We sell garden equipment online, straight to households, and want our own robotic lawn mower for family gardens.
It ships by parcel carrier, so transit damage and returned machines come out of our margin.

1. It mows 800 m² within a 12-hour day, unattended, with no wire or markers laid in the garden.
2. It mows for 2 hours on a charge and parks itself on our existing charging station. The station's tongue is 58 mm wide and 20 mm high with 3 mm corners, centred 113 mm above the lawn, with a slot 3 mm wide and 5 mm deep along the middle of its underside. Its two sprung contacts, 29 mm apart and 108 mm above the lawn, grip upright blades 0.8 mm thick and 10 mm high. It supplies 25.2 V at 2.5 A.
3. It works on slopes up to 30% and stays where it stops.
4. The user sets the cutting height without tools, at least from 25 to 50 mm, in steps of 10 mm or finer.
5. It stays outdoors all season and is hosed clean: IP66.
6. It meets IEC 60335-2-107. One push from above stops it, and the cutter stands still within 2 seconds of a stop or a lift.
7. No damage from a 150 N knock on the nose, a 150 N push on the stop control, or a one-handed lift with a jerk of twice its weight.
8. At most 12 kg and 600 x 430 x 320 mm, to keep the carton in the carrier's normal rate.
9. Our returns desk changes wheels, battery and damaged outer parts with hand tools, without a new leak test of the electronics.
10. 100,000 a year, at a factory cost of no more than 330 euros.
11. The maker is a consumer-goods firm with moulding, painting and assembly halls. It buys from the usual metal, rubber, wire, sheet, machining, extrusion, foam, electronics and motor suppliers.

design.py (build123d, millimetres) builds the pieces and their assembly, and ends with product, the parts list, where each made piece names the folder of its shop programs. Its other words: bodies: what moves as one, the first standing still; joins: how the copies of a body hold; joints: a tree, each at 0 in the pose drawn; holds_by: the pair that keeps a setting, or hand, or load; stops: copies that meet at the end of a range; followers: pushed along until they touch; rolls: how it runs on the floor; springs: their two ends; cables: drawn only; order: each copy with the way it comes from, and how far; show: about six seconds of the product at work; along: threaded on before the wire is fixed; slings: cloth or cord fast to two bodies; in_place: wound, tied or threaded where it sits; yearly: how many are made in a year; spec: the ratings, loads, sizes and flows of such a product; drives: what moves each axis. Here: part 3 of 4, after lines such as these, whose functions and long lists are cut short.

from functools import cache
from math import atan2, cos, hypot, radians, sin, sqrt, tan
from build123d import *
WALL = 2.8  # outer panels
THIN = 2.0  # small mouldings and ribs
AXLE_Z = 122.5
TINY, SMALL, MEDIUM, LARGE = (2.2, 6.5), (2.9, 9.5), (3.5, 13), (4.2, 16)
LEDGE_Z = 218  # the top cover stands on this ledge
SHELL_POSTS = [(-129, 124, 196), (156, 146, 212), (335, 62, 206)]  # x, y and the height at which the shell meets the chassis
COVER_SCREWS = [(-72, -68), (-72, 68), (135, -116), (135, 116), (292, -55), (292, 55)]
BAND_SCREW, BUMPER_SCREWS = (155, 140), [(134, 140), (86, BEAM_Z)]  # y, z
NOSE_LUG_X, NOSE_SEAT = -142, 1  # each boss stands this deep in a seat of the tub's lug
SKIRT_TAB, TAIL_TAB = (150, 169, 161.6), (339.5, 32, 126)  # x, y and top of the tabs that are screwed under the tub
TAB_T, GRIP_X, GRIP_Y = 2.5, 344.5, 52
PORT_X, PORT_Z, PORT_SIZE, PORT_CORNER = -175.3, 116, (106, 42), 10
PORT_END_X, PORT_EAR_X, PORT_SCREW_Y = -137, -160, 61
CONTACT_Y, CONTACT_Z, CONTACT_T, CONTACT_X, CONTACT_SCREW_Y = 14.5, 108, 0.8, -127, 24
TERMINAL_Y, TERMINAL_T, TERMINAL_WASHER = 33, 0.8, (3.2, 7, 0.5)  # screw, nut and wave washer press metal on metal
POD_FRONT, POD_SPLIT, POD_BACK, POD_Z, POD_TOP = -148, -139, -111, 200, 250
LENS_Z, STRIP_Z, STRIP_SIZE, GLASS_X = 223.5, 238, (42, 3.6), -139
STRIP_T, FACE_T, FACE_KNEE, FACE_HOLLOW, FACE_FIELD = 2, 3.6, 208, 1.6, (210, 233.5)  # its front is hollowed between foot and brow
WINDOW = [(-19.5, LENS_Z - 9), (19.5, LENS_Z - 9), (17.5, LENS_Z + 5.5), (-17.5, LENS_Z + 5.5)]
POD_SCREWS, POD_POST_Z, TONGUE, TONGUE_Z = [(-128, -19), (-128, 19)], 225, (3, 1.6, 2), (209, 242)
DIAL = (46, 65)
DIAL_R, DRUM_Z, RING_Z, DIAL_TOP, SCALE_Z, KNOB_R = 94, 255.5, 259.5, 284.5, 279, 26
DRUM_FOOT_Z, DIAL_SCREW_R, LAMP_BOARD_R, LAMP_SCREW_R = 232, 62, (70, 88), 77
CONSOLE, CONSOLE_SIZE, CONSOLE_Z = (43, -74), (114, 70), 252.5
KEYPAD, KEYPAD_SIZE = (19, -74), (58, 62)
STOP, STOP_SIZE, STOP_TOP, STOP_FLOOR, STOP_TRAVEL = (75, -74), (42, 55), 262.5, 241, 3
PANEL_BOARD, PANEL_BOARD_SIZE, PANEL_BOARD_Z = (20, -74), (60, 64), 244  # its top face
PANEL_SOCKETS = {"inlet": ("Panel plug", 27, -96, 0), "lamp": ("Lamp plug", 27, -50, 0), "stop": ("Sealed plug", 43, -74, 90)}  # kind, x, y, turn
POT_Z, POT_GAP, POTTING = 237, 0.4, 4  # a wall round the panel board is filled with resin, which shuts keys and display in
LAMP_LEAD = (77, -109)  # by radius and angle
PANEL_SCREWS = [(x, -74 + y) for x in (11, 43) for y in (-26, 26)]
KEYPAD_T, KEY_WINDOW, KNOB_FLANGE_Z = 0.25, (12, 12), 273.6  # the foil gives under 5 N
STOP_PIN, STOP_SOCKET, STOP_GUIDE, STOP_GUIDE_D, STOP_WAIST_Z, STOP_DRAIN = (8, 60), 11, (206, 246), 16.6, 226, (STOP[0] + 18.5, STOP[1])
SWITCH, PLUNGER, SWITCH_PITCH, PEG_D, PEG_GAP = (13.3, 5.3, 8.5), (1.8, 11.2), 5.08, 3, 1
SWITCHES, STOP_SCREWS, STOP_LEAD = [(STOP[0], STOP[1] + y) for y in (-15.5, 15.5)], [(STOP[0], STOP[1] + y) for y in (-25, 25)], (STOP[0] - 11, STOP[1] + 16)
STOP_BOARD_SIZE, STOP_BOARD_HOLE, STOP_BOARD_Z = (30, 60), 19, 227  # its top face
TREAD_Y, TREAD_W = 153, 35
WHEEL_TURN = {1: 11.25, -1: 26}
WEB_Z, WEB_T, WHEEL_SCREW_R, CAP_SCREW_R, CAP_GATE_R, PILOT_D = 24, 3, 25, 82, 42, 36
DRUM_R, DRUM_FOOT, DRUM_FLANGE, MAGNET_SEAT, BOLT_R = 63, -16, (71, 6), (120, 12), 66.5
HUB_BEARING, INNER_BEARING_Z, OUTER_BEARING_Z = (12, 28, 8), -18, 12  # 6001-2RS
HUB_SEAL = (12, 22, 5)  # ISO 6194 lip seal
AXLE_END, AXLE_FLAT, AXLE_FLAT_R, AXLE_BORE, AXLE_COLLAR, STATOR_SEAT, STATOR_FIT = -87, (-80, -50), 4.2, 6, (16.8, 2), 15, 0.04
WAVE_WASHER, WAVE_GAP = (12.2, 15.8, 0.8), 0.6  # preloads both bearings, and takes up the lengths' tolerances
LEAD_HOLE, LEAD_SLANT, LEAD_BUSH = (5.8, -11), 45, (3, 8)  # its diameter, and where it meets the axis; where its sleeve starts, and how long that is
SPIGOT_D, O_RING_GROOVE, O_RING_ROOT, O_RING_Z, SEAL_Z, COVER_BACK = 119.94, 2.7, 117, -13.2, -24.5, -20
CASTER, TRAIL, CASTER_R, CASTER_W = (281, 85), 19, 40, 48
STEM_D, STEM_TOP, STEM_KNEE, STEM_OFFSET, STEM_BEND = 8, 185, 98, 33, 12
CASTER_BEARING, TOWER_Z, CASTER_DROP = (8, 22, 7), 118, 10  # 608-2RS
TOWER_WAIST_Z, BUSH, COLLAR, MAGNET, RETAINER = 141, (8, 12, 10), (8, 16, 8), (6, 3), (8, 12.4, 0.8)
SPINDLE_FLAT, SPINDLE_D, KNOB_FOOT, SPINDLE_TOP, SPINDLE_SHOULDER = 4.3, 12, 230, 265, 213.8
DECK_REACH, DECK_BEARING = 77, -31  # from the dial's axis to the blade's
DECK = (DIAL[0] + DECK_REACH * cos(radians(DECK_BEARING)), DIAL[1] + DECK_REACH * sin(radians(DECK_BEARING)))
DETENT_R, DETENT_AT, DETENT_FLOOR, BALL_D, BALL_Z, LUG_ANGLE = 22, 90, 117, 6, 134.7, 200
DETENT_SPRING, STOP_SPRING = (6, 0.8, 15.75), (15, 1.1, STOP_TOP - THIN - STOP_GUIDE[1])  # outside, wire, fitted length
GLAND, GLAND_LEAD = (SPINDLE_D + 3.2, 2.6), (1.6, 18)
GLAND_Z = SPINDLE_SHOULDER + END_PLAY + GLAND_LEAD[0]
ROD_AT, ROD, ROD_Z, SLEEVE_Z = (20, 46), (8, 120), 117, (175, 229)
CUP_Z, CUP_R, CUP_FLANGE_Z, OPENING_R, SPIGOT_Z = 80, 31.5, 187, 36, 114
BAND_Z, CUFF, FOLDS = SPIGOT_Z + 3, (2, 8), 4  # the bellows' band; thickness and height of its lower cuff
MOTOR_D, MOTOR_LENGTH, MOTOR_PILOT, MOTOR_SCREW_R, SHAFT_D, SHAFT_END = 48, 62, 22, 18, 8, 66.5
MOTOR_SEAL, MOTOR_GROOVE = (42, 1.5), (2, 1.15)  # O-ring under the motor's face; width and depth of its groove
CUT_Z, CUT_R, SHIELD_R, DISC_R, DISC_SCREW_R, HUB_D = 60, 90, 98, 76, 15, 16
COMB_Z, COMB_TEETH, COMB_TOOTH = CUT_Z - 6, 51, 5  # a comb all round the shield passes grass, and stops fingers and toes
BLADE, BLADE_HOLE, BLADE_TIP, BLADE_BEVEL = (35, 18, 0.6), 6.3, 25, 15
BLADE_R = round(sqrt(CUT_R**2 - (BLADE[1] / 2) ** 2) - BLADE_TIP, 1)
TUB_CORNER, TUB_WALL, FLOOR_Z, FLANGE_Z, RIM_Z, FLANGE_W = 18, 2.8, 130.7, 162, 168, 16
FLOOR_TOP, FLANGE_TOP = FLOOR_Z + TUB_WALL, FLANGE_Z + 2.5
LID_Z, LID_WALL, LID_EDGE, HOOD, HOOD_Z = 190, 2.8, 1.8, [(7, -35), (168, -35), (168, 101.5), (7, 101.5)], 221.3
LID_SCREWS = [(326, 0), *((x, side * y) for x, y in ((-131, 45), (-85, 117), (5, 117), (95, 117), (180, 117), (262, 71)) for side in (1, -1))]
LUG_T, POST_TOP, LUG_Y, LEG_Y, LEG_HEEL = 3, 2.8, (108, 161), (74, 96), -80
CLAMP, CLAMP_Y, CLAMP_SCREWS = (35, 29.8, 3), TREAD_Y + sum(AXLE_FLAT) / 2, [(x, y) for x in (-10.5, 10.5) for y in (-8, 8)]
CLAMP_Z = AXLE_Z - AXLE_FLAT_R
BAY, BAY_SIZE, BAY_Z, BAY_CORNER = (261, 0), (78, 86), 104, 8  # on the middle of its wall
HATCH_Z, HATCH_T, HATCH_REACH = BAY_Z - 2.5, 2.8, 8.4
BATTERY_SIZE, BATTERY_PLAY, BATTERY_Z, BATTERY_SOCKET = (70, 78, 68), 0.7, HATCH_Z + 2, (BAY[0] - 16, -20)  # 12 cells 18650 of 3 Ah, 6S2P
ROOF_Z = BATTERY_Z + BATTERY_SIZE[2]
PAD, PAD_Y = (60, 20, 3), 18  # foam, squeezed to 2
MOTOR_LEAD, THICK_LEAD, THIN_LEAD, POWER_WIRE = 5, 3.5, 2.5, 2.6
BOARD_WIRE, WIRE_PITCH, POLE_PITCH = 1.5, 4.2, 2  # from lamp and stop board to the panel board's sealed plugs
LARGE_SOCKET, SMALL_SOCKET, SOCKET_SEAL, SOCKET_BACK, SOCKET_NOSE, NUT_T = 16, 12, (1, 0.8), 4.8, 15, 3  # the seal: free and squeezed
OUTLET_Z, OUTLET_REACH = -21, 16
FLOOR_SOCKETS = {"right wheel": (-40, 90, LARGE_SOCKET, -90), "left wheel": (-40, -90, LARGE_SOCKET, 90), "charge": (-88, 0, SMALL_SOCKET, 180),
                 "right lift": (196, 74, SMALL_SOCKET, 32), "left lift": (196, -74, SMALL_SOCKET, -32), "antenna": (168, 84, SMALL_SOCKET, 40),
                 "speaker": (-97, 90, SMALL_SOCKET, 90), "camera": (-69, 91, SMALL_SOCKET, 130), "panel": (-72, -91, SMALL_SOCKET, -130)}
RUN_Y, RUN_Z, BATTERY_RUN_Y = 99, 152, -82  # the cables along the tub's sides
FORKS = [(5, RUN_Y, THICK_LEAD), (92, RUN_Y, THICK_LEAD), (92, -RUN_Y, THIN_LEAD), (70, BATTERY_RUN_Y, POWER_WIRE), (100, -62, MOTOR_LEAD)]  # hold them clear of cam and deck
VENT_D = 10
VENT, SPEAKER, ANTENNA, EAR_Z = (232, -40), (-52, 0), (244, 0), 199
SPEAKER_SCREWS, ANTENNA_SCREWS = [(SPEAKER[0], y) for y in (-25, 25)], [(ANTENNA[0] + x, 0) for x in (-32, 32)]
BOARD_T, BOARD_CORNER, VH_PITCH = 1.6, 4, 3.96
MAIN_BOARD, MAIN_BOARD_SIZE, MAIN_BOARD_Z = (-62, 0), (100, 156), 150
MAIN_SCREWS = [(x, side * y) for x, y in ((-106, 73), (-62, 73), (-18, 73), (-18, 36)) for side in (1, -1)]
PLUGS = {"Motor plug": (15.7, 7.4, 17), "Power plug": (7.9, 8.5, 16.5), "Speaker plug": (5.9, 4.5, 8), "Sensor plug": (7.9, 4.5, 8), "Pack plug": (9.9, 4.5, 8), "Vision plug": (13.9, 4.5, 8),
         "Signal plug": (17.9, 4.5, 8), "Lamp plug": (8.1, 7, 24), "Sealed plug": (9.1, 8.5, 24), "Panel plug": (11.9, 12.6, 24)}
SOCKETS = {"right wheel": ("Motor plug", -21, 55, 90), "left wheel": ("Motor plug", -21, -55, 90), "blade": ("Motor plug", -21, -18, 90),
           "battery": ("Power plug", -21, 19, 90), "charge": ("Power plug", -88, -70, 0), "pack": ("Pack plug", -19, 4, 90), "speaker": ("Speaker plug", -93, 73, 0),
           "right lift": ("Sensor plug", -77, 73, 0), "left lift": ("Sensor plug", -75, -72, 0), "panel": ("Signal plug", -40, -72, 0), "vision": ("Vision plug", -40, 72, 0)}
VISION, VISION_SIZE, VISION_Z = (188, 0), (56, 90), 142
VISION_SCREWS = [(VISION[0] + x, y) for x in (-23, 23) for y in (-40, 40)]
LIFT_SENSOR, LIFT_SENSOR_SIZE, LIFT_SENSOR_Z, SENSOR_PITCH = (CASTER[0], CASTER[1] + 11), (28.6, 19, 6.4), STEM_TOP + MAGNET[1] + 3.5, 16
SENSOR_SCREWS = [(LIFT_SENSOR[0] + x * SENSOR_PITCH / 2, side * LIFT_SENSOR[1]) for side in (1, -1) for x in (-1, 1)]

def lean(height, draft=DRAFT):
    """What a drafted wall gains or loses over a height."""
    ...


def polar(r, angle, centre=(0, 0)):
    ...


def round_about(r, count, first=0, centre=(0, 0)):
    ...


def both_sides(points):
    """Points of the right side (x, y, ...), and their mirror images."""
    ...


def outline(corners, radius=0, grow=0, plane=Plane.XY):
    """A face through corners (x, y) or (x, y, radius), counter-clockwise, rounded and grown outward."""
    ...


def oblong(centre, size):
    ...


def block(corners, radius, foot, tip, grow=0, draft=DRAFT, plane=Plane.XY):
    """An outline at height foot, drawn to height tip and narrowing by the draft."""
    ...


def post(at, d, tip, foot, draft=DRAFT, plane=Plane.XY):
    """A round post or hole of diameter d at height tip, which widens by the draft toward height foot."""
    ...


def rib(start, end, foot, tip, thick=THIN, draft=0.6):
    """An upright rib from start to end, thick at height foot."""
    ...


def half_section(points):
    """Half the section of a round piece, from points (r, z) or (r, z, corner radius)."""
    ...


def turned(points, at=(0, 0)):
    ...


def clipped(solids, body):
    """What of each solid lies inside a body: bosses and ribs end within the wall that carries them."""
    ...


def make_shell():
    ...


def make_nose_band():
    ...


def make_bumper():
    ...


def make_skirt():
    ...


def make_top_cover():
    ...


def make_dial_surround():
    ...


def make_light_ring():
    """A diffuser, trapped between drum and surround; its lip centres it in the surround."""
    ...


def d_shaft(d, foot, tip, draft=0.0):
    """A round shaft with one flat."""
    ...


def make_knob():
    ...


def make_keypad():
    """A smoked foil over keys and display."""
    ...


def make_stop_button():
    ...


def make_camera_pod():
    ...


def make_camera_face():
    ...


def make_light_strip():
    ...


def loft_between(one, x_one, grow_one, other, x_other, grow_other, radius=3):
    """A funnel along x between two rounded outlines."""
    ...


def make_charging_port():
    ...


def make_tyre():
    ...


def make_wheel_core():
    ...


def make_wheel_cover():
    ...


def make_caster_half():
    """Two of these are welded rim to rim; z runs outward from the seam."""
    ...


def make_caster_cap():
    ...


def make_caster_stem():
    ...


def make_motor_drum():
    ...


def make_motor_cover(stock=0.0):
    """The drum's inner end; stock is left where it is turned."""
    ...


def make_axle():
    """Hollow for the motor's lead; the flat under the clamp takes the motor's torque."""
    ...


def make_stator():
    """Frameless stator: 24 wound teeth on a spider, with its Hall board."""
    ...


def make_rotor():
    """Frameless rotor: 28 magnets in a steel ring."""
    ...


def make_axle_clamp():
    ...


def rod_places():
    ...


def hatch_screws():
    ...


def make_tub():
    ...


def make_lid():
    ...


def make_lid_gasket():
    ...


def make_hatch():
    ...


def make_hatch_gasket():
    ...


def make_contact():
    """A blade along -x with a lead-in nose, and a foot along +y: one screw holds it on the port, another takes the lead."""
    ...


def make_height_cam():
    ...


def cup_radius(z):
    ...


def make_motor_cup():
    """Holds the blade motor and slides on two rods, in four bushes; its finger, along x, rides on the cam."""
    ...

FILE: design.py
# ---------------------------------------------------------------- cutting deck
def make_shield():
    z, collar = CUP_Z, CUP_R + CUFF[0]
    with BuildPart() as shield:
        revolve(half_section([(6, z - 2.5), (29.6, z - 2.5), (29.8, z - 10), (31.4, z - 10), (31.6, z - 2.5), (62, z - 2.5), (SHIELD_R - 3, z - 8, 3), (SHIELD_R - 2.4, CUT_Z + 2), (SHIELD_R, CUT_Z + 2),
                              (SHIELD_R - 0.6, z - 5.9, 5), (62.2, z), (collar + 2.2, z), (collar + 2, z + CUFF[1]), (collar + 0.15, z + CUFF[1]), (collar, z), (6, z)]), Axis.Z)
        ribs = [rib(polar(CUP_R + 8, a), polar(SHIELD_R - 8, a), z - 7, z + 2, 2) for a in range(0, 360, 30)]
        add(clipped(ribs, turned([(0, z - 1), (62, z - 1), (SHIELD_R, z - 7.4), (SHIELD_R, z - 5), (62, z + 2.2), (0, z + 2.2)])))
        tooth = block(oblong((SHIELD_R - 1.25, 0), (2.1, COMB_TOOTH)), 0.6, CUT_Z + 2, COMB_Z)
        add([tooth.rotate(Axis.Z, 360 * (k + 0.5) / COMB_TEETH) for k in range(COMB_TEETH)])
        add([post(at, 4.5, z - 3, z + 1, 0) for at in round_about(MOTOR_SCREW_R, 4, 45)], mode=Mode.SUBTRACT)
    return shield.part


def hub_casting():
    plate = CUT_Z + 6
    with BuildPart() as hub:
        revolve(half_section([(0, plate - 3), (HUB_D / 2 - 0.2, plate - 3, 0.5), (HUB_D / 2 - 0.05, plate), (21, plate), (20.9, plate + 3, 0.8), (7.6, plate + 3, 1), (7.3, plate + 10, 0.8), (0, plate + 10)]), Axis.Z)
        add([post(at, 8.6, plate + 7, plate + 2, 3) for at in round_about(DISC_SCREW_R, 3, 60)])
        add(d_shaft(SHAFT_D + 0.02, plate + 11, SHAFT_END, 0.6), mode=Mode.SUBTRACT)
        add(post((0, 0), 4.5, plate - 4, plate + 1, 0), mode=Mode.SUBTRACT)
    return hub.part

def make_disc_hub():
    with BuildPart() as hub:
        add(hub_casting())
        add([post(at, 4, CUT_Z + 5, CUT_Z + 14, 0) for at in round_about(DISC_SCREW_R, 3, 60)], mode=Mode.SUBTRACT)  # M4
    return hub.part


def make_blade_disc():
    z = CUT_Z + 1
    with BuildPart() as disc:
        revolve(half_section([(HUB_D / 2 + 0.05, z + 2), (28, z + 2), (36, z), (DISC_R - 0.2, z, 1.5), (DISC_R, z + 2.6), (DISC_R - 0.1, z + 6), (DISC_R - 2, z + 6), (DISC_R - 2.2, z + 2.6), (36.3, z + 2.6),
                              (27.4, z + 5), (27.2, z + 12), (25.6, z + 12), (25.4, z + 5), (HUB_D / 2 + 0.05, z + 5)]), Axis.Z)
        add([post(at, 10, z + 8, z + 2) for at in round_about(BLADE_R, 3)])
        add([rib(polar(26.5, a), polar(DISC_R - 1, a), z + 2.3, z + 6, 1.8) for a in range(0, 360, 60)])
        add([post(at, 5, z - 1, z + 9, 0) for at in round_about(BLADE_R, 3)], mode=Mode.SUBTRACT)  # M4 inserts
        add([post(at, 4.5, z, z + 6, 0) for at in round_about(DISC_SCREW_R, 3, 60)], mode=Mode.SUBTRACT)
    return disc.part


def make_blade():
    """It swings about its hole at the origin; both long edges are ground."""
    length, width, t = BLADE
    bevel = t / tan(radians(BLADE_BEVEL))
    with BuildPart() as blade:
        with BuildSketch(Plane.YZ.offset(BLADE_TIP - length)):
            Polygon((-width / 2, 0), (width / 2, 0), (width / 2 - bevel, t), (bevel - width / 2, t), align=None)
        extrude(amount=length)
        Cylinder(BLADE_HOLE / 2, 4, mode=Mode.SUBTRACT)
    return blade.part


def make_coil(outer, wire, length):
    with BuildPart() as coil:
        with BuildSketch():
            Circle(outer / 2)
            Circle(outer / 2 - wire, mode=Mode.SUBTRACT)
        extrude(amount=length)
    return coil.part


def make_detent_spring():
    return make_coil(*DETENT_SPRING)


def make_stop_spring():
    return make_coil(*STOP_SPRING)


# ---------------------------------------------------------------- boards
def bare_board(size, centre, screws, hole):
    with BuildPart() as board:
        with BuildSketch():
            RectangleRounded(*size, BOARD_CORNER)
            with Locations(*[(x - centre[0], y - centre[1]) for x, y in screws]):
                Circle(hole / 2, mode=Mode.SUBTRACT)
        extrude(amount=BOARD_T)
    return board.part


def make_main_board():
    pins = [polar(side * VH_PITCH / 2, turn, (x - MAIN_BOARD[0], y - MAIN_BOARD[1])) for kind, x, y, turn in SOCKETS.values() if kind == "Power plug" for side in (1, -1)]
    with BuildPart() as board:
        add(bare_board(MAIN_BOARD_SIZE, MAIN_BOARD, MAIN_SCREWS, 3.2))
        with Locations(*pins):  # JST VH
            Hole(1.7 / 2)
    return board.part


def make_panel_board():
    return bare_board(PANEL_BOARD_SIZE, PANEL_BOARD, PANEL_SCREWS, 2.7)


def make_stop_board():
    with BuildPart() as board:
        add(bare_board(STOP_BOARD_SIZE, STOP, STOP_SCREWS, 3.2))
        Hole(STOP_BOARD_HOLE / 2)
    return board.part


def make_lamp_board():
    with BuildPart() as board:
        with BuildSketch():
            Circle(LAMP_BOARD_R[1])
            Circle(LAMP_BOARD_R[0], mode=Mode.SUBTRACT)
            with PolarLocations(LAMP_SCREW_R, 3):
                Circle(1.6, mode=Mode.SUBTRACT)
        extrude(amount=BOARD_T)
    return board.part


# ---------------------------------------------------------------- bought parts, drawn to their outside sizes
def round_part(points):
    with BuildPart() as part:
        revolve(half_section(points), Axis.Z)
    return part.part


def make_ring(bore, outside, height):
    return round_part([(bore / 2, 0), (outside / 2, 0), (outside / 2, height), (bore / 2, height)])


def make_pan_screw(d, length, head, high, point):
    """A pan head with a cross recess, on z = 0; the shank points to -z."""
    with BuildPart() as screw:
        revolve(half_section([(0, -length), (d / 2 - point[0], -length), (d / 2, point[1] - length), (d / 2, 0), (head / 2, 0), (head / 2, 0.55 * high), (0.33 * head, high), (0, high)]), Axis.Z)
        with BuildSketch(Plane.XY.offset(high)):
            Rectangle(0.55 * head, 0.13 * head)
            Rectangle(0.13 * head, 0.55 * head)
        extrude(amount=-0.5 * high, mode=Mode.SUBTRACT)
    return screw.part


@cache
def make_tapping_screw(size):
    d, length = size
    return make_pan_screw(d, length, round(1.9 * d, 1), 0.83 * d, (0.4 * d, 0.8 * d))


@cache
def make_machine_screw(d, length):
    """ISO 7045."""
    return make_pan_screw(d, length, *{3: (5.6, 2.4), 4: (8, 3.1)}[d], (0.11 * d, 0.12 * d))


def make_blade_screw():
    """Its shoulder, from z = 0 down, is the blade's pivot; the M4 thread points up."""
    return round_part([(0, -3.2), (4, -3.2), (5, -2.2), (5, -1), (3, -1), (3, 0), (2, 0), (2, 5.5), (1.55, 6), (0, 6)])


def make_bearing(size, ring):
    bore, outside, width = size
    race = {8: 12.5, 12: 17.1}[bore]
    return make_ring(bore, race, width) if ring == "inner" else make_ring(race + 0.6, outside, width)


def make_o_ring(bore, cord):
    with BuildPart() as o_ring:
        Torus((bore + cord) / 2, cord / 2)
    return o_ring.part


def make_shaft_seal():
    """Lip and rim are drawn free, a little into axle and seat."""
    bore, r, width = HUB_SEAL[0] / 2, HUB_SEAL[1] / 2, HUB_SEAL[2]
    return round_part([(bore + 0.3, 0), (r + 0.1, 0), (r + 0.1, width), (r - 1.2, width), (r - 1.2, 1.5), (bore + 1.4, 1.5), (bore + 1.4, width - 1), (bore + 0.2, width - 1), (bore - 0.2, width - 2)])


def make_nut(d, across, height):
    with BuildPart() as nut:
        with BuildSketch():
            RegularPolygon(across / 2, 6, major_radius=False)
            Circle(d / 2, mode=Mode.SUBTRACT)
        extrude(amount=height)
        add(turned([(0, 0), (across / 2, 0), (0.6 * across, 0.058 * across), (0.6 * across, height - 0.058 * across), (across / 2, height), (0, height)]), mode=Mode.INTERSECT)
    return nut.part


def make_socket(d):
    """It is put through the wall from inside; z = 0 is the wall's inner face. Its contacts are potted."""
    r, flange = d / 2, SOCKET_SEAL[1]
    return round_part([(0, -SOCKET_NOSE), (r - 0.8, -SOCKET_NOSE), (r, 0.8 - SOCKET_NOSE), (r, flange), (r + 3, flange), (r + 3, flange + 2), (r - 2, flange + 2), (r - 2, SOCKET_BACK), (0, SOCKET_BACK)])


def make_angle_plug(d):
    """It lies as on its socket, and its lead leaves along x; its coupling ring is drawn as one with it"""
    r, mouth = d / 2, 8 - SOCKET_NOSE
    with BuildPart() as plug:
        revolve(half_section([(0, OUTLET_Z - 5), (r - 1, OUTLET_Z - 5, 2), (r - 1, -SOCKET_NOSE - 2), (r + 1.5, -SOCKET_NOSE - 2), (r + 1.5, mouth), (r, mouth), (r, -SOCKET_NOSE), (0, -SOCKET_NOSE)]), Axis.Z)
        add(post((0, OUTLET_Z), 7.5, 0, OUTLET_REACH, 0, Plane.YZ))
    return plug.part


def make_potting():
    """Resin over the underside of the panel board, the feet of its headers and its screws."""
    top = PANEL_BOARD_Z - BOARD_T
    with BuildPart() as resin:
        add(block(oblong(PANEL_BOARD, PANEL_BOARD_SIZE), BOARD_CORNER, top - POTTING, top, POT_GAP - lean(top - POTTING - POT_Z)))
        add([place * make_plug(PLUGS[kind]) for kind, *_ in PANEL_SOCKETS.values() for place in under_panel_board(kind)], mode=Mode.SUBTRACT)
        add([post(at, 4.3, top - 1.9, top, 0) for at in PANEL_SCREWS], mode=Mode.SUBTRACT)
    return resin.part


def make_bung(hole):
    """A rubber sleeve on the wheel's lead, with its collar on z = 0."""
    r = hole / 2
    return round_part([(MOTOR_LEAD / 2, -5), (r - 0.1, -5), (1.1 * r, -4), (1.1 * r, 0), (r + 1, 0), (r + 1, 0.8), (MOTOR_LEAD / 2, 0.8)])


def make_vent():
    r = VENT_D / 2
    return round_part([(2.5, -4), (r - 0.6, -4), (r + 0.9, 0), (r + 0.3, 0), (r + 0.3, LID_WALL), (8, LID_WALL), (8, LID_WALL + 4), (6.5, LID_WALL + 5.5), (0, LID_WALL + 5.5), (0, LID_WALL + 2),
                       (2.5, LID_WALL + 2)])


def make_bush():
    """Its barbs are drawn as a plain fit"""
    bore, r, length = BUSH[0] / 2 + 0.06, BUSH[1] / 2, BUSH[2]
    return round_part([(bore, 0), (r + 1.5, 0), (r + 1.5, 1), (r, 1), (r, length - 0.4), (r - 0.4, length), (bore, length)])


def make_insert():
    return round_part([(2, -6), (2.5, -6), (2.5, 0), (2, 0)])


def make_collar():
    """DIN 705 A, with its M4 hole along x."""
    with BuildPart() as collar:
        add(make_ring(*COLLAR))
        add(post((0, COLLAR[2] / 2), 4, 0, COLLAR[1], 0, Plane.YZ), mode=Mode.SUBTRACT)
    return collar.part


def make_set_screw():
    """ISO 4026 M4 x 4."""
    with BuildPart() as screw:
        add(round_part([(0, -4), (1.25, -4), (2, -3.25), (2, 0), (0, 0)]))
        with BuildSketch():
            RegularPolygon(1, 6, major_radius=False)
        extrude(amount=-1.5, mode=Mode.SUBTRACT)
    return screw.part


def make_rod(d, length):
    return round_part([(0, 0), (0.4 * d, 0), (d / 2, 0.8), (d / 2, length - 0.8), (0.4 * d, length), (0, length)])


def make_ball():
    with BuildPart() as ball:
        Sphere(BALL_D / 2)
    return ball.part


def make_magnet():
    d, height = MAGNET
    return round_part([(0, 0), (d / 2, 0), (d / 2, height), (0, height)])


def make_bellows():
    """Folds between a cuff on the tub's spigot and a cuff between motor cup and shield. Drawn pushed together: it presses the deck down with 3 N."""
    upper, top, foot = OPENING_R + 2.5, SPIGOT_Z - 2, 92
    folds = [(52 if k % 2 else 38, top - (top - foot) * k / (2 * FOLDS)) for k in range(1, 2 * FOLDS)]
    inside = [(upper + 0.1, BAND_Z + 6), (upper, top), *folds, (cup_radius(foot) - 0.7, foot), (CUP_R - 0.7, CUP_Z)]
    seat = [(upper + r, BAND_Z + z) for r, z in ((2.3, 6), (2.3, 5), (1.6, 5), (1.6, 0), (2.3, 0))]  # for the band, between two beads
    outside = [*seat, (upper + 2.3, top + 0.4), *((r + 4.5, z) for r, z in folds), (CUP_R + CUFF[0] + 0.2, foot - 0.5), (CUP_R + CUFF[0], CUP_Z)]
    return round_part(inside + outside[::-1])


def make_band_clamp(r):
    with BuildPart() as clamp:
        add(make_ring(2 * r, 2 * r + 1.2, 5))
        with Locations((r + 0.3, 0, 0)):
            Box(3, 7, 5, align=(Align.MIN, Align.CENTER, Align.MIN))
    return clamp.part


def make_blade_motor():
    z, r = CUP_Z + 3, MOTOR_D / 2
    with BuildPart() as motor:
        revolve(half_section([(SHAFT_D / 2 + 0.05, z - 2), (MOTOR_PILOT / 2, z - 2), (MOTOR_PILOT / 2, z), (r, z), (r, z + MOTOR_LENGTH, 2), (0, z + MOTOR_LENGTH), (0, z + MOTOR_LENGTH - 3),
                              (SHAFT_D / 2 + 0.05, z + MOTOR_LENGTH - 3), (SHAFT_D / 2 + 0.05, z + 52), (12.5, z + 52), (12.5, z + 11), (SHAFT_D / 2 + 0.05, z + 11)]), Axis.Z)
        add([post(at, 4, z, z + 8, 0) for at in round_about(MOTOR_SCREW_R, 4, 45)], mode=Mode.SUBTRACT)
    return motor.part


def make_blade_rotor():
    z = CUP_Z + 3
    with BuildPart() as rotor:
        add([d_shaft(SHAFT_D, SHAFT_END, z - 5), post((0, 0), SHAFT_D, z - 5, z + MOTOR_LENGTH - 3.5, 0), post((0, 0), 24, z + 11.1, z + 51.9, 0)])
        add(post((0, 0), 4, SHAFT_END, SHAFT_END + 11, 0), mode=Mode.SUBTRACT)
    return rotor.part


def make_battery():
    with BuildPart() as pack:
        extrude(outline(oblong((0, 0), BATTERY_SIZE), 6), BATTERY_SIZE[2])
        chamfer(pack.edges().filter_by(Plane.XY), 2)
        top, r = BATTERY_SIZE[2], LARGE_SOCKET / 2
        mouth = [(0, top - 12.7), (r + 0.2, top - 12.7), (r + 0.2, top - 5.5), (r + 2, top - 3.5), (r + 5, top - 3.5), (r + 5, top), (0, top)]
        add(turned(mouth, (BATTERY_SOCKET[0] - BAY[0], BATTERY_SOCKET[1])), mode=Mode.SUBTRACT)  # its floating connector; off centre, it keys the pack
    return pack.part


def make_plug(size):
    """A header with its keyed, latching plug in it."""
    length, width, height = size
    with BuildPart() as plug:
        Box(length, width, 0.6 * height, align=(Align.CENTER, Align.CENTER, Align.MIN))
        Box(length - 1.2, width - 1.2, height, align=(Align.CENTER, Align.CENTER, Align.MIN))
        with Locations((0, width / 2 - 0.3, 0.6 * height)):
            Box(3, 0.6, 0.35 * height, align=(Align.CENTER, Align.CENTER, Align.MIN))
    return plug.part


def make_vision_module():
    with BuildPart() as module:
        add(bare_board(VISION_SIZE, VISION, VISION_SCREWS, 3.2))
        with Locations((0, 0, BOARD_T)):
            Box(44, 60, 5, align=(Align.CENTER, Align.CENTER, Align.MIN))
            with GridLocations(0, 6.5, 1, 10):
                Box(44, 1.5, 20, align=(Align.CENTER, Align.CENTER, Align.MIN))
            with Locations((-12, -37), (-12, 37), (10, 37)):  # camera, main board and antenna sockets
                Box(12, 6, 8, align=(Align.CENTER, Align.CENTER, Align.MIN))
    return module.part


def make_eared_puck(d, below, above, centre, screws):
    """A round unit with two screw ears at z = 0."""
    ears = [(x - centre[0], y - centre[1]) for x, y in screws]
    with BuildPart() as puck:
        revolve(half_section([(0, -below), (d / 2, -below), (d / 2, above, 1.5), (0, above)]), Axis.Z)
        with BuildSketch():
            SlotCenterPoint((0, 0), ears[0], 9)
            with Locations(*ears):
                Circle(1.7, mode=Mode.SUBTRACT)
        extrude(amount=2)
    return puck.part


def make_lift_sensor():
    """A flange with two holes on y = 0; the sensing half lies toward -y."""
    length, width, height = LIFT_SENSOR_SIZE
    with BuildPart() as sensor:
        with Locations((0, 4.5, 0)):
            Box(length, width, 3, align=(Align.CENTER, Align.MAX, Align.MIN))
        with Locations((0, -4.5, 0)):
            Box(length, width - 9, height, align=(Align.CENTER, Align.MAX, Align.MIN))
        with GridLocations(SENSOR_PITCH, 0, 2, 1):
            Hole(1.7)
    return sensor.part


def make_pad():
    with BuildPart() as pad:
        Box(*PAD, align=(Align.CENTER, Align.CENTER, Align.MIN))
    return pad.part


def make_stop_switch():
    with BuildPart() as switch:
        Box(*SWITCH, align=(Align.CENTER, Align.CENTER, Align.MIN))
        add(post((0, 0), PLUNGER[0] + 0.1, 2, SWITCH[2], 0), mode=Mode.SUBTRACT)
    return switch.part


def make_stop_plunger():
    d, top = PLUNGER
    return round_part([(0, 4.1), (d / 2, 4.1), (d / 2, top, 0.5), (0, top)])


def make_camera():
    """A sealed module with its lens hood, which gives the lens its 140 degrees."""
    mouth, throat = POD_FRONT + FACE_T, oblong((0, LENS_Z), (16, 13))
    with BuildPart() as camera:
        add([loft_between(WINDOW, mouth, 1.2, throat, GLASS_X + 1, 2), block(oblong((0, LENS_Z), (22, 20)), 2, GLASS_X + 0.5, GLASS_X + 11, draft=0, plane=Plane.YZ)])
        add(loft_between(WINDOW, mouth, 0, throat, GLASS_X, 0), mode=Mode.SUBTRACT)
        add(Pos(GLASS_X, 0, LENS_Z) * Rot(0, 90, 0) * turned([(0, -2.8), (2.4, -2.3), (2.6, -1.6), (4.4, -1.6), (4.4, -2.4), (6, -2.4), (6, 0.5), (0, 0.5)]))
    return camera.part


def make_terminal():
    with BuildPart() as terminal:
        with BuildSketch():
            Circle(3.2)
            with Locations((0, -6)):
                Rectangle(3.6, 10)
            Circle(1.7, mode=Mode.SUBTRACT)
        extrude(amount=TERMINAL_T)
        with Locations((0, -11, 0)):
            Box(3.6, 7, 3.4, align=(Align.CENTER, Align.CENTER, Align.MIN))
    return terminal.part


# ---------------------------------------------------------------- places
SIDES = {"right": 1, "left": -1}
UP, DOWN, AHEAD, ASTERN = [0, 0, 1], [0, 0, -1], [-1, 0, 0], [1, 0, 0]
FLIPPED, POINTING_AHEAD = Rot(180, 0, 0), Rot(0, 90, 0)  # a screw's shank points down unless it is turned so
ON_DECK = Pos(*DECK) * Rot(0, 0, DECK_BEARING + 180)
ON_BAY_ROOF = Pos(*BATTERY_SOCKET, ROOF_Z + TUB_WALL)
DETENT = polar(DETENT_R, DETENT_AT, DIAL)
COLLAR_Z = (TOWER_Z - 1 - COLLAR[2], FLANGE_TOP + 1 + CASTER_DROP)
BEARING_Y = CASTER_W / 2 - 5 - CASTER_BEARING[2]
BLADE_PIVOTS = [ON_DECK * Rot(0, 0, a) * Pos(BLADE_R, 0, CUT_Z) for a in (0, 120, 240)]


def on_axle(side, z=0):
    """On a drive axle, with z outward from the tyre's inner face and y downward."""
    return Pos(0, side * (TREAD_Y + z), AXLE_Z) * Rot(0, 0, 90 - 90 * side) * Rot(-90, 0, 0)


def on_wheels(z=0, places=((0, 0),)):
    return [on_axle(side, z) * Rot(0, 0, WHEEL_TURN[side]) * Pos(*at) for side in SIDES.values() for at in places]


def on_swivels(*heights):
    return [Pos(CASTER[0], side * CASTER[1], z) for side in SIDES.values() for z in heights]


def on_rollers(z):
    """On both faces of each caster wheel, with z outward from its seam."""
    return [place * Pos(TRAIL, 0) * Rot(turn, 0, 0) * Pos(0, 0, z) for place in on_swivels(CASTER_R) for turn in (-90, 90)]


def from_above(places, z):
    return [Pos(x, y, z) for x, y in places]


def from_below(places, z):
    return [Pos(x, y, z) * FLIPPED for x, y in places]


def lengthwise(x, y, z, way):
    return [Pos(x, side * y, z) * way for side in SIDES.values()]


def on_main_board(kind):
    return [Pos(x, y, MAIN_BOARD_Z + BOARD_T) * Rot(0, 0, turn) for plug, x, y, turn in SOCKETS.values() if plug == kind]


def under_panel_board(kind):
    return [Pos(x, y, PANEL_BOARD_Z - BOARD_T) * Rot(0, 0, turn) * FLIPPED for plug, x, y, turn in PANEL_SOCKETS.values() if plug == kind]


def in_floor(size, z=0):
    """At the floor's sockets of one size, with x the way that the lead leaves."""
    return [Pos(x, y, FLOOR_TOP + z) * Rot(0, 0, turn) for x, y, d, turn in FLOOR_SOCKETS.values() if d == size]


def large_sockets(z):
    return [*in_floor(LARGE_SOCKET, z), ON_BAY_ROOF * Pos(0, 0, z)]


def on_terminals(x):
    """On each contact's foot, with z astern and -y outward."""
    return [Pos(CONTACT_X + x, side * TERMINAL_Y, CONTACT_Z) * Rot(90 + 90 * side, 0, 0) * POINTING_AHEAD for side in SIDES.values()]


if __name__ == "__main__":
    tiny, small, medium, large = (make_tapping_screw(size) for size in (TINY, SMALL, MEDIUM, LARGE))
    tyre, wheel_core, wheel_cover = make_tyre(), make_wheel_core(), make_wheel_cover()
    motor_drum, motor_cover, axle, stator, rotor, axle_clamp = make_motor_drum(), make_motor_cover(), make_axle(), make_stator(), make_rotor(), make_axle_clamp()
    caster_half, caster_cap, caster_stem, bush = make_caster_half(), make_caster_cap(), make_caster_stem(), make_bush()
    contact, blade, insert = make_contact(), make_blade(), make_insert()
    hub_bearings = [on_axle(side, z) for side in SIDES.values() for z in (INNER_BEARING_Z, OUTER_BEARING_Z)]
    clamp_screws = [(x, side * (CLAMP_Y + y)) for side in SIDES.values() for x, y in CLAMP_SCREWS]
    assembly = Compound(children=[
        # chassis
        Pos() * make_tub(),  # Tub-1
        Pos() * make_lid_gasket(),  # Lid gasket-1
        Pos() * make_lid(),  # Lid-1
        *[place * large for place in from_above(LID_SCREWS, RIM_Z + LID_WALL)],  # Lid screw
        *[place * make_socket(LARGE_SOCKET) for place in in_floor(LARGE_SOCKET)],  # Wheel socket
        *[place * make_socket(SMALL_SOCKET) for place in in_floor(SMALL_SOCKET)],  # Small socket
        ON_BAY_ROOF * make_socket(LARGE_SOCKET),  # Battery socket-1
        *[place * make_ring(LARGE_SOCKET, LARGE_SOCKET + 6, SOCKET_SEAL[0]) for place in large_sockets(0)],  # Large socket seal
        *[place * make_ring(SMALL_SOCKET, SMALL_SOCKET + 6, SOCKET_SEAL[0]) for place in in_floor(SMALL_SOCKET)],  # Small socket seal
        *[place * make_nut(LARGE_SOCKET, LARGE_SOCKET + 4, NUT_T) for place in large_sockets(-TUB_WALL - NUT_T)],  # Large socket nut
        *[place * make_nut(SMALL_SOCKET, SMALL_SOCKET + 4, NUT_T) for place in in_floor(SMALL_SOCKET, -TUB_WALL - NUT_T)],  # Small socket nut
        *[place * make_angle_plug(LARGE_SOCKET) for place in in_floor(LARGE_SOCKET)],  # Wheel plug
        *[place * make_angle_plug(SMALL_SOCKET) for place in in_floor(SMALL_SOCKET)],  # Small plug
        Pos(*VENT, LID_Z - LID_WALL) * make_vent(),  # Vent-1
        # battery
        *[place * make_pad() for place in from_below(both_sides([(BAY[0], PAD_Y)]), BATTERY_Z)],  # Battery pad
        Pos(*BAY, BATTERY_Z) * make_battery(),  # Battery-1
        Pos() * make_hatch_gasket(),  # Hatch gasket-1
        Pos() * make_hatch(),  # Hatch-1
        *[place * insert for place in from_below(hatch_screws(), HATCH_Z)],  # Hatch insert
        *[place * make_machine_screw(4, 8) for place in from_below(hatch_screws(), HATCH_Z - HATCH_T)],  # Hatch screw
        # electrics
        Pos(*MAIN_BOARD, MAIN_BOARD_Z) * make_main_board(),  # Main board-1
        *[place * small for place in from_above(MAIN_SCREWS, MAIN_BOARD_Z + BOARD_T)],  # Main board screw
        *[place * make_plug(PLUGS["Motor plug"]) for place in on_main_board("Motor plug")],  # Motor plug
        *[place * make_plug(PLUGS["Power plug"]) for place in on_main_board("Power plug")],  # Power plug
        *[place * make_plug(PLUGS["Speaker plug"]) for place in on_main_board("Speaker plug")],  # Speaker plug
        *[place * make_plug(PLUGS["Sensor plug"]) for place in on_main_board("Sensor plug")],  # Sensor plug
        *[place * make_plug(PLUGS["Pack plug"]) for place in on_main_board("Pack plug")],  # Pack plug
        *[place * make_plug(PLUGS["Vision plug"]) for place in on_main_board("Vision plug")],  # Vision plug
        *[place * make_plug(PLUGS["Signal plug"]) for place in on_main_board("Signal plug")],  # Signal plug
        Pos(*VISION, VISION_Z) * make_vision_module(),  # Vision module-1
        *[place * small for place in from_above(VISION_SCREWS, VISION_Z + BOARD_T)],  # Vision screw
        *[Pos(x, y, LIFT_SENSOR_Z) * Rot(0, 0, 0 if y > 0 else 180) * make_lift_sensor() for x, y in both_sides([LIFT_SENSOR])],  # Lift sensor
        *[place * small for place in from_above(SENSOR_SCREWS, LIFT_SENSOR_Z + 3)],  # Sensor screw
        Pos(*SPEAKER, EAR_Z) * make_eared_puck(40, 7, 3, SPEAKER, SPEAKER_SCREWS),  # Speaker-1
        Pos(*ANTENNA, EAR_Z) * make_eared_puck(54, 7, 8, ANTENNA, ANTENNA_SCREWS),  # Antenna-1
        *[place * small for place in from_above(SPEAKER_SCREWS + ANTENNA_SCREWS, EAR_Z + 2)],  # Ear screw
        # skin
        Pos() * make_shell(),  # Shell-1
        *[Pos(x, y, z - POST_TOP) * FLIPPED * large for x, y, z in both_sides(SHELL_POSTS)],  # Shell screw
        Pos() * make_nose_band(),  # Nose band-1
        Pos() * make_bumper(),  # Bumper-1
        *[place * medium for at in (BAND_SCREW, *BUMPER_SCREWS) for place in lengthwise(NOSE_LUG_X + LUG_T, *at, POINTING_AHEAD)],  # Nose screw
        Pos() * make_skirt(),  # Skirt-1
        *[Pos(x, y, z - TAB_T) * FLIPPED * medium for x, y, z in both_sides([TAIL_TAB])],  # Tail screw
        *[Pos(x, y, z - TAB_T) * FLIPPED * medium for x, y, z in both_sides([SKIRT_TAB])],  # Tab screw
        Pos() * make_top_cover(),  # Top cover-1
        *[place * medium for place in from_below(COVER_SCREWS, LEDGE_Z - WALL)],  # Cover screw
        # camera
        Pos() * make_camera_pod(),  # Camera pod-1
        Pos() * make_camera_face(),  # Camera face-1
        Pos() * make_camera(),  # Camera-1
        Pos(POD_FRONT, 0, STRIP_Z) * POINTING_AHEAD * Rot(0, 0, 90) * make_light_strip(),  # Light strip-1
        *[place * small for place in from_below(POD_SCREWS, POD_POST_Z - WALL)],  # Pod screw
        # charging port
        Pos() * make_charging_port(),  # Charging port-1
        *[place * small for place in lengthwise(PORT_EAR_X, PORT_SCREW_Y, PORT_Z, POINTING_AHEAD)],  # Port screw
        *[Pos(CONTACT_X, side * CONTACT_Y, CONTACT_Z) * Rot(90 - 90 * side, 0, 0) * contact for side in SIDES.values()],  # Contact
        *[place * make_terminal() for place in on_terminals(CONTACT_T)],  # Terminal
        *[place * make_ring(*TERMINAL_WASHER) for place in on_terminals(CONTACT_T + TERMINAL_T)],  # Terminal washer
        *[place * make_machine_screw(3, 8) for place in on_terminals(CONTACT_T + TERMINAL_T + TERMINAL_WASHER[2])],  # Terminal screw
        *[place * FLIPPED * make_nut(3, 5.5, 2.4) for place in on_terminals(0)],  # Terminal nut
        *[place * small for place in lengthwise(CONTACT_X + CONTACT_T, CONTACT_SCREW_Y, CONTACT_Z, POINTING_AHEAD)],  # Contact screw
        # dial, keypad, stop button
        Pos(*DIAL) * make_dial_surround(),  # Dial surround-1
        Pos(*DIAL) * make_light_ring(),  # Light ring-1
        *[place * medium for place in from_below(round_about(DIAL_SCREW_R, 3, 60, DIAL), DRUM_Z - WALL)],  # Dial screw
        Pos(*DIAL, DRUM_Z) * make_lamp_board(),  # Lamp board-1
        *[place * small for place in from_above(round_about(LAMP_SCREW_R, 3, 0, DIAL), DRUM_Z + BOARD_T)],  # Lamp board screw
        Pos(*KEYPAD, CONSOLE_Z - KEYPAD_T) * make_keypad(),  # Keypad-1
        Pos(*PANEL_BOARD, PANEL_BOARD_Z - BOARD_T) * make_panel_board(),  # Panel board-1
        *[place * tiny for place in from_below(PANEL_SCREWS, PANEL_BOARD_Z - BOARD_T)],  # Panel board screw
        *[place * make_plug(PLUGS["Panel plug"]) for place in under_panel_board("Panel plug")],  # Panel plug
        *[place * make_plug(PLUGS["Lamp plug"]) for place in under_panel_board("Lamp plug")],  # Lamp plug
        *[place * make_plug(PLUGS["Sealed plug"]) for place in under_panel_board("Sealed plug")],  # Sealed plug
        Pos() * make_potting(),  # Potting-1
        Pos(*STOP) * make_stop_button(),  # Stop button-1
        Pos(*STOP, STOP_GUIDE[1]) * make_stop_spring(),  # Stop spring-1
        Pos(*STOP, STOP_TOP - THIN - STOP_PIN[1]) * make_rod(*STOP_PIN),  # Stop pin-1
        *[place * bush for place in from_above([STOP], STOP_GUIDE[0]) + from_below([STOP], STOP_GUIDE[1])],  # Stop bush
        Pos(*STOP, STOP_GUIDE[0] - RETAINER[2]) * make_ring(*RETAINER),  # Stop clip-1
        Pos(*STOP, STOP_BOARD_Z - BOARD_T) * make_stop_board(),  # Stop board-1
        *[place * make_stop_switch() for place in from_above(SWITCHES, STOP_BOARD_Z)],  # Stop switch
        *[place * make_stop_plunger() for place in from_above(SWITCHES, STOP_BOARD_Z)],  # Stop plunger
        *[place * small for place in from_below(STOP_SCREWS, STOP_BOARD_Z - BOARD_T)],  # Stop board screw
        # cutting height
        Pos(*DIAL) * make_knob(),  # Knob-1
        Pos(*DIAL) * make_height_cam(),  # Height cam-1
        Pos(*DIAL, GLAND_Z + GLAND[1] / 2) * make_o_ring(SPINDLE_D, 2),  # Spindle seal-1
        Pos(*DETENT, BALL_Z) * make_ball(),  # Detent ball-1
        Pos(*DETENT, DETENT_FLOOR) * make_detent_spring(),  # Detent spring-1
        *[place * make_rod(*ROD) for place in from_above(rod_places(), ROD_Z)],  # Guide rod
        # cutting deck
        ON_DECK * make_motor_cup(),  # Motor cup-1
        *[place * bush for place in from_above(rod_places(), SLEEVE_Z[0]) + from_below(rod_places(), SLEEVE_Z[1])],  # Deck bush
        ON_DECK * Pos(0, 0, CUP_Z + 3 - MOTOR_GROOVE[1] / 2) * make_o_ring(*MOTOR_SEAL),  # Motor seal-1
        ON_DECK * make_blade_motor(),  # Blade motor-1

        ON_DECK * make_blade_rotor(),  # Blade rotor-1
        ON_DECK * make_bellows(),  # Bellows-1
        ON_DECK * Pos(0, 0, BAND_Z) * make_band_clamp(OPENING_R + 4.1),  # Bellows band-1
        ON_DECK * make_shield(),  # Shield-1
        *[ON_DECK * place * make_machine_screw(4, 12) for place in from_below(round_about(MOTOR_SCREW_R, 4, 45), CUP_Z - 2.5)],  # Blade motor screw
        ON_DECK * make_disc_hub(),  # Disc hub-1
        ON_DECK * Pos(0, 0, CUT_Z + 3) * FLIPPED * make_machine_screw(4, 12),  # Hub screw-1
        ON_DECK * make_blade_disc(),  # Blade disc-1
        *[ON_DECK * place * make_machine_screw(4, 10) for place in from_below(round_about(DISC_SCREW_R, 3, 60), CUT_Z + 3)],  # Disc screw
        *[place * Pos(0, 0, 1) * FLIPPED * insert for place in BLADE_PIVOTS],  # Blade insert
        *[place * blade for place in BLADE_PIVOTS],  # Blade
        *[place * Pos(0, 0, 1) * make_blade_screw() for place in BLADE_PIVOTS],  # Blade screw
        # drive wheels and their hub motors
        *[place * tyre for place in on_wheels()],  # Tyre
        *[place * wheel_core for place in on_wheels()],  # Wheel core
        *[place * wheel_cover for place in on_wheels()],  # Wheel cover
        *[place * FLIPPED * small for place in on_wheels(WEB_Z, round_about(CAP_SCREW_R, 4))],  # Wheel cover screw
        *[place * make_machine_screw(4, 10) for place in on_wheels(WEB_Z + WEB_T, round_about(WHEEL_SCREW_R, 4))],  # Wheel screw
        *[place * motor_drum for place in on_wheels()],  # Motor drum
        *[place * motor_cover for place in on_wheels()],  # Motor cover
        *[place * FLIPPED * make_machine_screw(3, 10) for place in on_wheels(COVER_BACK, round_about(BOLT_R, 6, 30))],  # Drum screw
        *[place * make_o_ring(O_RING_ROOT, 2) for place in on_wheels(O_RING_Z)],  # Drum seal
        *[place * make_shaft_seal() for place in on_wheels(SEAL_Z)],  # Shaft seal
        *[place * rotor for place in on_wheels()],  # Rotor
        *[place * make_bearing(HUB_BEARING, "outer") for place in hub_bearings],  # Hub bearing outer
        *[place * make_bearing(HUB_BEARING, "inner") for place in hub_bearings],  # Hub bearing inner
        *[on_axle(side) * stator for side in SIDES.values()],  # Stator
        *[on_axle(side) * axle for side in SIDES.values()],  # Axle
        *[on_axle(side, OUTER_BEARING_Z - (WAVE_GAP + WAVE_WASHER[2]) / 2) * make_ring(*WAVE_WASHER) for side in SIDES.values()],  # Wave washer
        *[on_axle(side, LEAD_HOLE[1]) * Rot(-LEAD_SLANT, 0, 0) * Pos(0, 0, LEAD_BUSH[0]) * make_ring(MOTOR_LEAD, LEAD_HOLE[0], LEAD_BUSH[1]) for side in SIDES.values()],  # Lead bush
        *[on_axle(side, AXLE_END) * FLIPPED * make_bung(AXLE_BORE) for side in SIDES.values()],  # Axle bung
        *[place * axle_clamp for place in from_above(both_sides([(0, CLAMP_Y)]), CLAMP_Z - CLAMP[2])],  # Axle clamp
        *[place * medium for place in from_below(clamp_screws, CLAMP_Z - CLAMP[2])],  # Clamp screw
        # casters
        *[place * caster_stem for place in on_swivels(0)],  # Caster stem
        *[place * bush for place in on_swivels(TOWER_Z - 1)],  # Lower bush
        *[place * FLIPPED * bush for place in on_swivels(FLANGE_TOP + 1)],  # Upper bush
        *[place * make_collar() for place in on_swivels(*COLLAR_Z)],  # Collar
        *[place * Pos(COLLAR[1] / 2, 0, COLLAR[2] / 2) * POINTING_AHEAD * make_set_screw() for place in on_swivels(*COLLAR_Z)],  # Set screw
        *[place * make_magnet() for place in on_swivels(STEM_TOP)],  # Lift magnet
        *[place * caster_half for place in on_rollers(0)],  # Caster half
        *[place * caster_cap for place in on_rollers(BEARING_Y + CASTER_BEARING[2])],  # Caster cap
        *[place * make_bearing(CASTER_BEARING, "outer") for place in on_rollers(BEARING_Y)],  # Caster bearing outer
        *[place * make_bearing(CASTER_BEARING, "inner") for place in on_rollers(BEARING_Y)],  # Caster bearing inner
        *[place * make_ring(*RETAINER) for place in on_rollers(BEARING_Y + CASTER_BEARING[2])],  # Retainer
    ])


# ---------------------------------------------------------------- product
GREY, BLACK, GLOSS = "#4a4d55 paint", "#262626 plastic", "#101012 plastic"


def made(name, material, finish):
    return {name: {"folder": name.lower().replace(" ", "_"), "material": material, "finish": finish}}


def bought(names, what, **words):
    return {name: {"bought": what, **words} for name in names.split(", ")}


def tapping(size):
    return f"TAPPING {size[0]}x{size[1]}"


def tapped(d, pitch, start, end):
    return {"male": False, "d": d, "pitch": pitch, "from": list(start), "to": list(end)}


def fine_thread(d, start, end, male=False):
    return [{**tapped(d, 1, (0, 0, start), (0, 0, end)), "male": male}]


def some(name, count, lot=0):
    """The names of count copies; lot 1 is the next count of them."""
    return [f"{name}-{lot * count + k + 1}" for k in range(count)]


def each(names, k):
    return [f"{name}-{k}" for name in names.split(", ")]


def joined(ones, others, how):
    """Each of the first copies to its partner, or all to one."""
    return [[one, other, how] for one, other in zip(ones, others if isinstance(others, list) else [others] * len(ones))]


def put(copies, way=None, travel=40):
    step = {"put": copies if isinstance(copies, list) else [copies]}
    return {**step, "from": way, "travel": travel} if way else step


def group(name, steps, way, travel):
    return [{"group": name, "steps": steps}, put("@" + name, way, travel)]


def lead(d, *points, first=None, last=DOWN, finish="black rubber"):
    """A cable through points (x, y, z), or (x, y, z, way) or (x, y, z, way, body)."""
    places, through = [Vector(p[:3]) for p in points], []
    for k, point in enumerate(points):
        ends = first if k == 0 else last if k == len(points) - 1 else None
        way = point[3] if len(point) > 3 and point[3] else ends or sum(((b - a).normalized() for a, b in zip(places[max(k - 1, 0):k + 1], places[max(k, 1):k + 2])), Vector())
        through.append([point[4] if len(point) > 4 else "frame", [round(v, 1) for v in places[k]], [round(v, 2) for v in Vector(way).normalized()]])
    return {"d": d, "finish": finish, "through": through}


def socket(name):
    kind, x, y, _ = SOCKETS[name]
    return x, y, MAIN_BOARD_Z + BOARD_T + PLUGS[kind][2]


def panel_socket(name):
    kind, x, y, _ = PANEL_SOCKETS[name]
    return x, y, PANEL_BOARD_Z - BOARD_T - PLUGS[kind][2]


def outlet(name):
    """Where a lead enters its plug under the floor."""
    x, y, _, turn = FLOOR_SOCKETS[name]
    return *polar(OUTLET_REACH, turn, (x, y)), FLOOR_TOP + OUTLET_Z, [*polar(-1, turn), 0]


def inlet(name):
    """Where a socket's tail starts inside the tub."""
    return *FLOOR_SOCKETS[name][:2], FLOOR_TOP + SOCKET_BACK, UP


def arch(start, end, d):
    """Up from start, across and down to end, in two bends of three diameters."""
    way = (Vector(end[:2]) - Vector(start[:2])).normalized()
    return [(*start[:2], end[2], UP), *((*(Vector(*at[:2], end[2] + 3 * d) + way * (3 * d * k)), list(way)) for at, k in ((start, 1), (end, -1))), end]


def wheel_leads(name, side):
    """From the stator into the hollow axle, out of its end and round a loop to its plug; then from the socket to the main board."""
    axle, inward, bend = lambda r, z: (0, side * (TREAD_Y + z), AXLE_Z - r), [0, -side, 0], 3 * MOTOR_LEAD
    play, plug = (AXLE_BORE - MOTOR_LEAD) / 2, outlet(name + " wheel")  # the lead lies against the outside of its bend
    turn = LEAD_HOLE[1] - (bend - play) * tan(radians(LEAD_SLANT / 2))
    return [lead(MOTOR_LEAD, *((*axle(r, turn + bend), UP) for r in (32, bend - play)), (*axle(-play, turn), inward), (*axle(0, AXLE_END - 2), inward), (plug[0] / 2, side * 44, 117, AHEAD), plug),
            lead(MOTOR_LEAD, inlet(name + " wheel"), *arch(inlet(name + " wheel"), socket(name + " wheel"), MOTOR_LEAD))]


def lift_leads(name, side):
    start, plug = (LIFT_SENSOR[0] - LIFT_SENSOR_SIZE[0] / 2, side * CASTER[1], LIFT_SENSOR_Z + 3), socket(name + " lift")
    return [lead(THIN_LEAD, start, *((236, side * 101, z, DOWN) for z in (176, 130)), outlet(name + " lift"), first=AHEAD),
            lead(THIN_LEAD, inlet(name + " lift"), (184, side * 90, RUN_Z), *((x, side * RUN_Y, RUN_Z, AHEAD) for x in (150, -40)), (-58, side * 94, 162), (plug[0] + 5, plug[1] + side * 8, 171), plug)]


def battery_lead(d, name, k, shift, finish):
    """From the socket in the bay's roof along the left side; k: its place in the fork."""
    (x, y, z), level = socket(name), RUN_Z + 2.8 * k
    start = (BATTERY_SOCKET[0] - LARGE_SOCKET / 2 + 2, BATTERY_SOCKET[1] + 3 * (k - 1), ROOF_Z + TUB_WALL + SOCKET_BACK - 0.5)
    return lead(d, start, (205, -36 + 3 * k, 176), *((at, BATTERY_RUN_Y, level, AHEAD) for at in (135, 45)), (12 - 3 * k, -50, level, [0, 1, 0]), (12 - 3 * k, y - 24, level + 4),
                (x + 14, y + shift, z + 11, AHEAD), (x, y + shift, z), first=AHEAD, finish=finish)


def charge_leads(side, finish):
    """From a contact to the plug, and from its socket under the main board and over its edge."""
    (x, y, _, _), plug = inlet("charge"), socket("charge")
    end, at = outlet("charge"), x + 2 * side
    return [lead(THIN_LEAD, (CONTACT_X + 2.5, side * (TERMINAL_Y + 14.5), CONTACT_Z), (-115, side * 58, 112, ASTERN), (-106, side * 48, 118, [0, -side, 0]), (-118, side * 14, 117, [0, -side, 0]),
                 (end[0], side * 1.3, *end[2:]), first=[0, side, 0], finish=finish),
            lead(THIN_LEAD, (at, y, FLOOR_TOP + SOCKET_BACK, UP), *((at, way, 145.5, [0, -1, 0]) for way in (y - 8, -78)), *arch((at, -88), (plug[0] + 2 * side, *plug[1:]), THIN_LEAD), finish=finish)]


def blade_lead():
    """Its loop, between the cup's notch and the fork, follows the deck."""
    on_deck, (x, y, d), plug = lambda x, z, way=None: (*(ON_DECK * Pos(x, 0, z)).position, way, "deck"), FORKS[-1], socket("blade")
    return lead(d, on_deck(-14, CUP_Z + 3 + MOTOR_LENGTH, UP), on_deck(-14, 181, UP), on_deck(-30, 197), on_deck(-46, 181, DOWN), (152, -28, 158), *((x + k, y, RUN_Z + 2, AHEAD) for k in (22, -30)),
                (25, -34, 174), (plug[0] + 3 * d, plug[1], plug[2] + 3 * d, AHEAD), plug)


def lamp_wire(k, finish):
    start, (x, y, z) = polar(k * WIRE_PITCH / 2, LAMP_LEAD[1] + 90, polar(*LAMP_LEAD, DIAL)), panel_socket("lamp")
    return lead(BOARD_WIRE, (*start, DRUM_Z), (*start, 241, DOWN), (14 + k, -24, 230), (3 + k, -46, 217), (15, y + k, 206, ASTERN), (x + POLE_PITCH * k / 2, y, z), first=DOWN, last=UP, finish=finish)


def stop_wire(k, finish):
    start, (x, y, z) = (STOP_LEAD[0], STOP_LEAD[1] + k * WIRE_PITCH), panel_socket("stop")
    return lead(BOARD_WIRE, (*start, STOP_BOARD_Z - BOARD_T), (*start, 218, DOWN), (53.5, -66 + 3 * k, 205), (x, y + k * POLE_PITCH, z), first=DOWN, last=UP, finish=finish)


def wheel_steps(name, side, k):
    """A hub motor is built on its axle, takes its wheel, and slides into its saddle."""
    out, back, (drum, cover) = [0, side, 0], [0, -side, 0], each("Motor drum, Motor cover", k + 1)
    bearing = lambda n: each("Hub bearing outer, Hub bearing inner", 2 * k + n)
    slanted = [0, side * cos(radians(LEAD_SLANT)), -sin(radians(LEAD_SLANT))]
    steps = [put(f"Axle-{k + 1}"), put(f"Lead bush-{k + 1}", slanted), put(f"Axle bung-{k + 1}", back), put(f"Stator-{k + 1}", out, 60), put(f"Wave washer-{k + 1}", out),
             *group(name + " motor cover", [put(cover), put(f"Shaft seal-{k + 1}", out), put(bearing(1), out), put(f"Drum seal-{k + 1}", out)], back, 100),
             *group(name + " drum", [put(drum), put(bearing(2), back, 60), put(f"Rotor-{k + 1}", back, 60)], out, 70), put(some("Drum screw", 6, k), back),
             *group(name + " tyre", [put(f"Wheel core-{k + 1}"), {**put(f"Tyre-{k + 1}"), "in_place": "poured"}], out, 70),  # injected over the core
             put(some("Wheel screw", 4, k), out), put(f"Wheel cover-{k + 1}", out), put(some("Wheel cover screw", 4, k), back)]
    return [*group(name + " drive", steps, out, 160), put(f"Axle clamp-{k + 1}", DOWN, 80), put(some("Clamp screw", 4, k), DOWN, 80), put(f"Wheel plug-{k + 1}", DOWN)]


def contact_steps(k):
    steps = [put(f"Contact-{k}"), *(put(copy, ASTERN) for copy in each("Terminal, Terminal washer, Terminal screw", k)), put(f"Terminal nut-{k}", AHEAD, 10)]
    return group(f"contact {k}", steps, ASTERN, 50)


def plug_in(*names):
    small = [name for name, (_, _, d, _) in FLOOR_SOCKETS.items() if d == SMALL_SOCKET]
    return put([f"Small plug-{small.index(name) + 1}" for name in names], DOWN)


def caster_steps(name, k):
    right, left = [0, 1, 0], [0, -1, 0]
    roller = [put(f"Caster half-{2 * k + 1}"), put(f"Caster half-{2 * k + 2}", left)]
    for n, way in ((2 * k + 1, right), (2 * k + 2, left)):
        roller += [put(each("Caster bearing outer, Caster bearing inner", n), way), put(f"Caster cap-{n}", way)]
    steps = [put(f"Caster stem-{k + 1}"), put(f"Collar-{2 * k + 1}", UP, 100), put(f"Set screw-{2 * k + 1}", ASTERN), put(f"Retainer-{2 * k + 1}", left, 60),
             *group(name + " roller", roller, left, 70), put(f"Retainer-{2 * k + 2}", left)]
    return [*group(name + " caster", steps, DOWN, 140), put(f"Collar-{2 * k + 2}", UP, 60), put(f"Set screw-{2 * k + 2}", ASTERN), put(f"Lift magnet-{k + 1}", UP, 60)]


def side_bodies(name, k):
    return {name + " wheel": [*each("Tyre, Wheel core, Wheel cover, Motor drum, Motor cover, Drum seal, Shaft seal, Rotor", k + 1), *some("Wheel cover screw", 4, k), *some("Wheel screw", 4, k),
                              *some("Drum screw", 6, k), *some("Hub bearing outer", 2, k)],
            name + " swivel": [*each("Caster stem, Lift magnet", k + 1), *(copy for piece in ("Collar", "Set screw", "Retainer", "Caster bearing inner") for copy in some(piece, 2, k))],
            name + " roller": [copy for piece in ("Caster half", "Caster cap", "Caster bearing outer") for copy in some(piece, 2, k)]}


def side_joints(name, side):
    x, y = CASTER[0], side * CASTER[1]
    return [{"name": name + " wheel", "type": "hinge", "on": "frame", "moves": name + " wheel", "at": [0, side * TREAD_Y, AXLE_Z], "axis": [0, 1, 0]},
            # a caster drops when the tail is lifted, and takes its magnet away from the lift sensor
            {"name": name + " swivel", "type": "turn-slide", "on": "frame", "moves": name + " swivel", "at": [x, y, FLANGE_Z], "axis": UP, "range": [-CASTER_DROP, 0], "lifted": True, "holds_by": "load"},
            {"name": name + " roller", "type": "hinge", "on": name + " swivel", "moves": name + " roller", "at": [x + TRAIL, y, CASTER_R], "axis": [0, 1, 0]}]


MAIN_PLUGS = [copy for kind in PLUGS for copy in some(kind, len(on_main_board(kind)))]
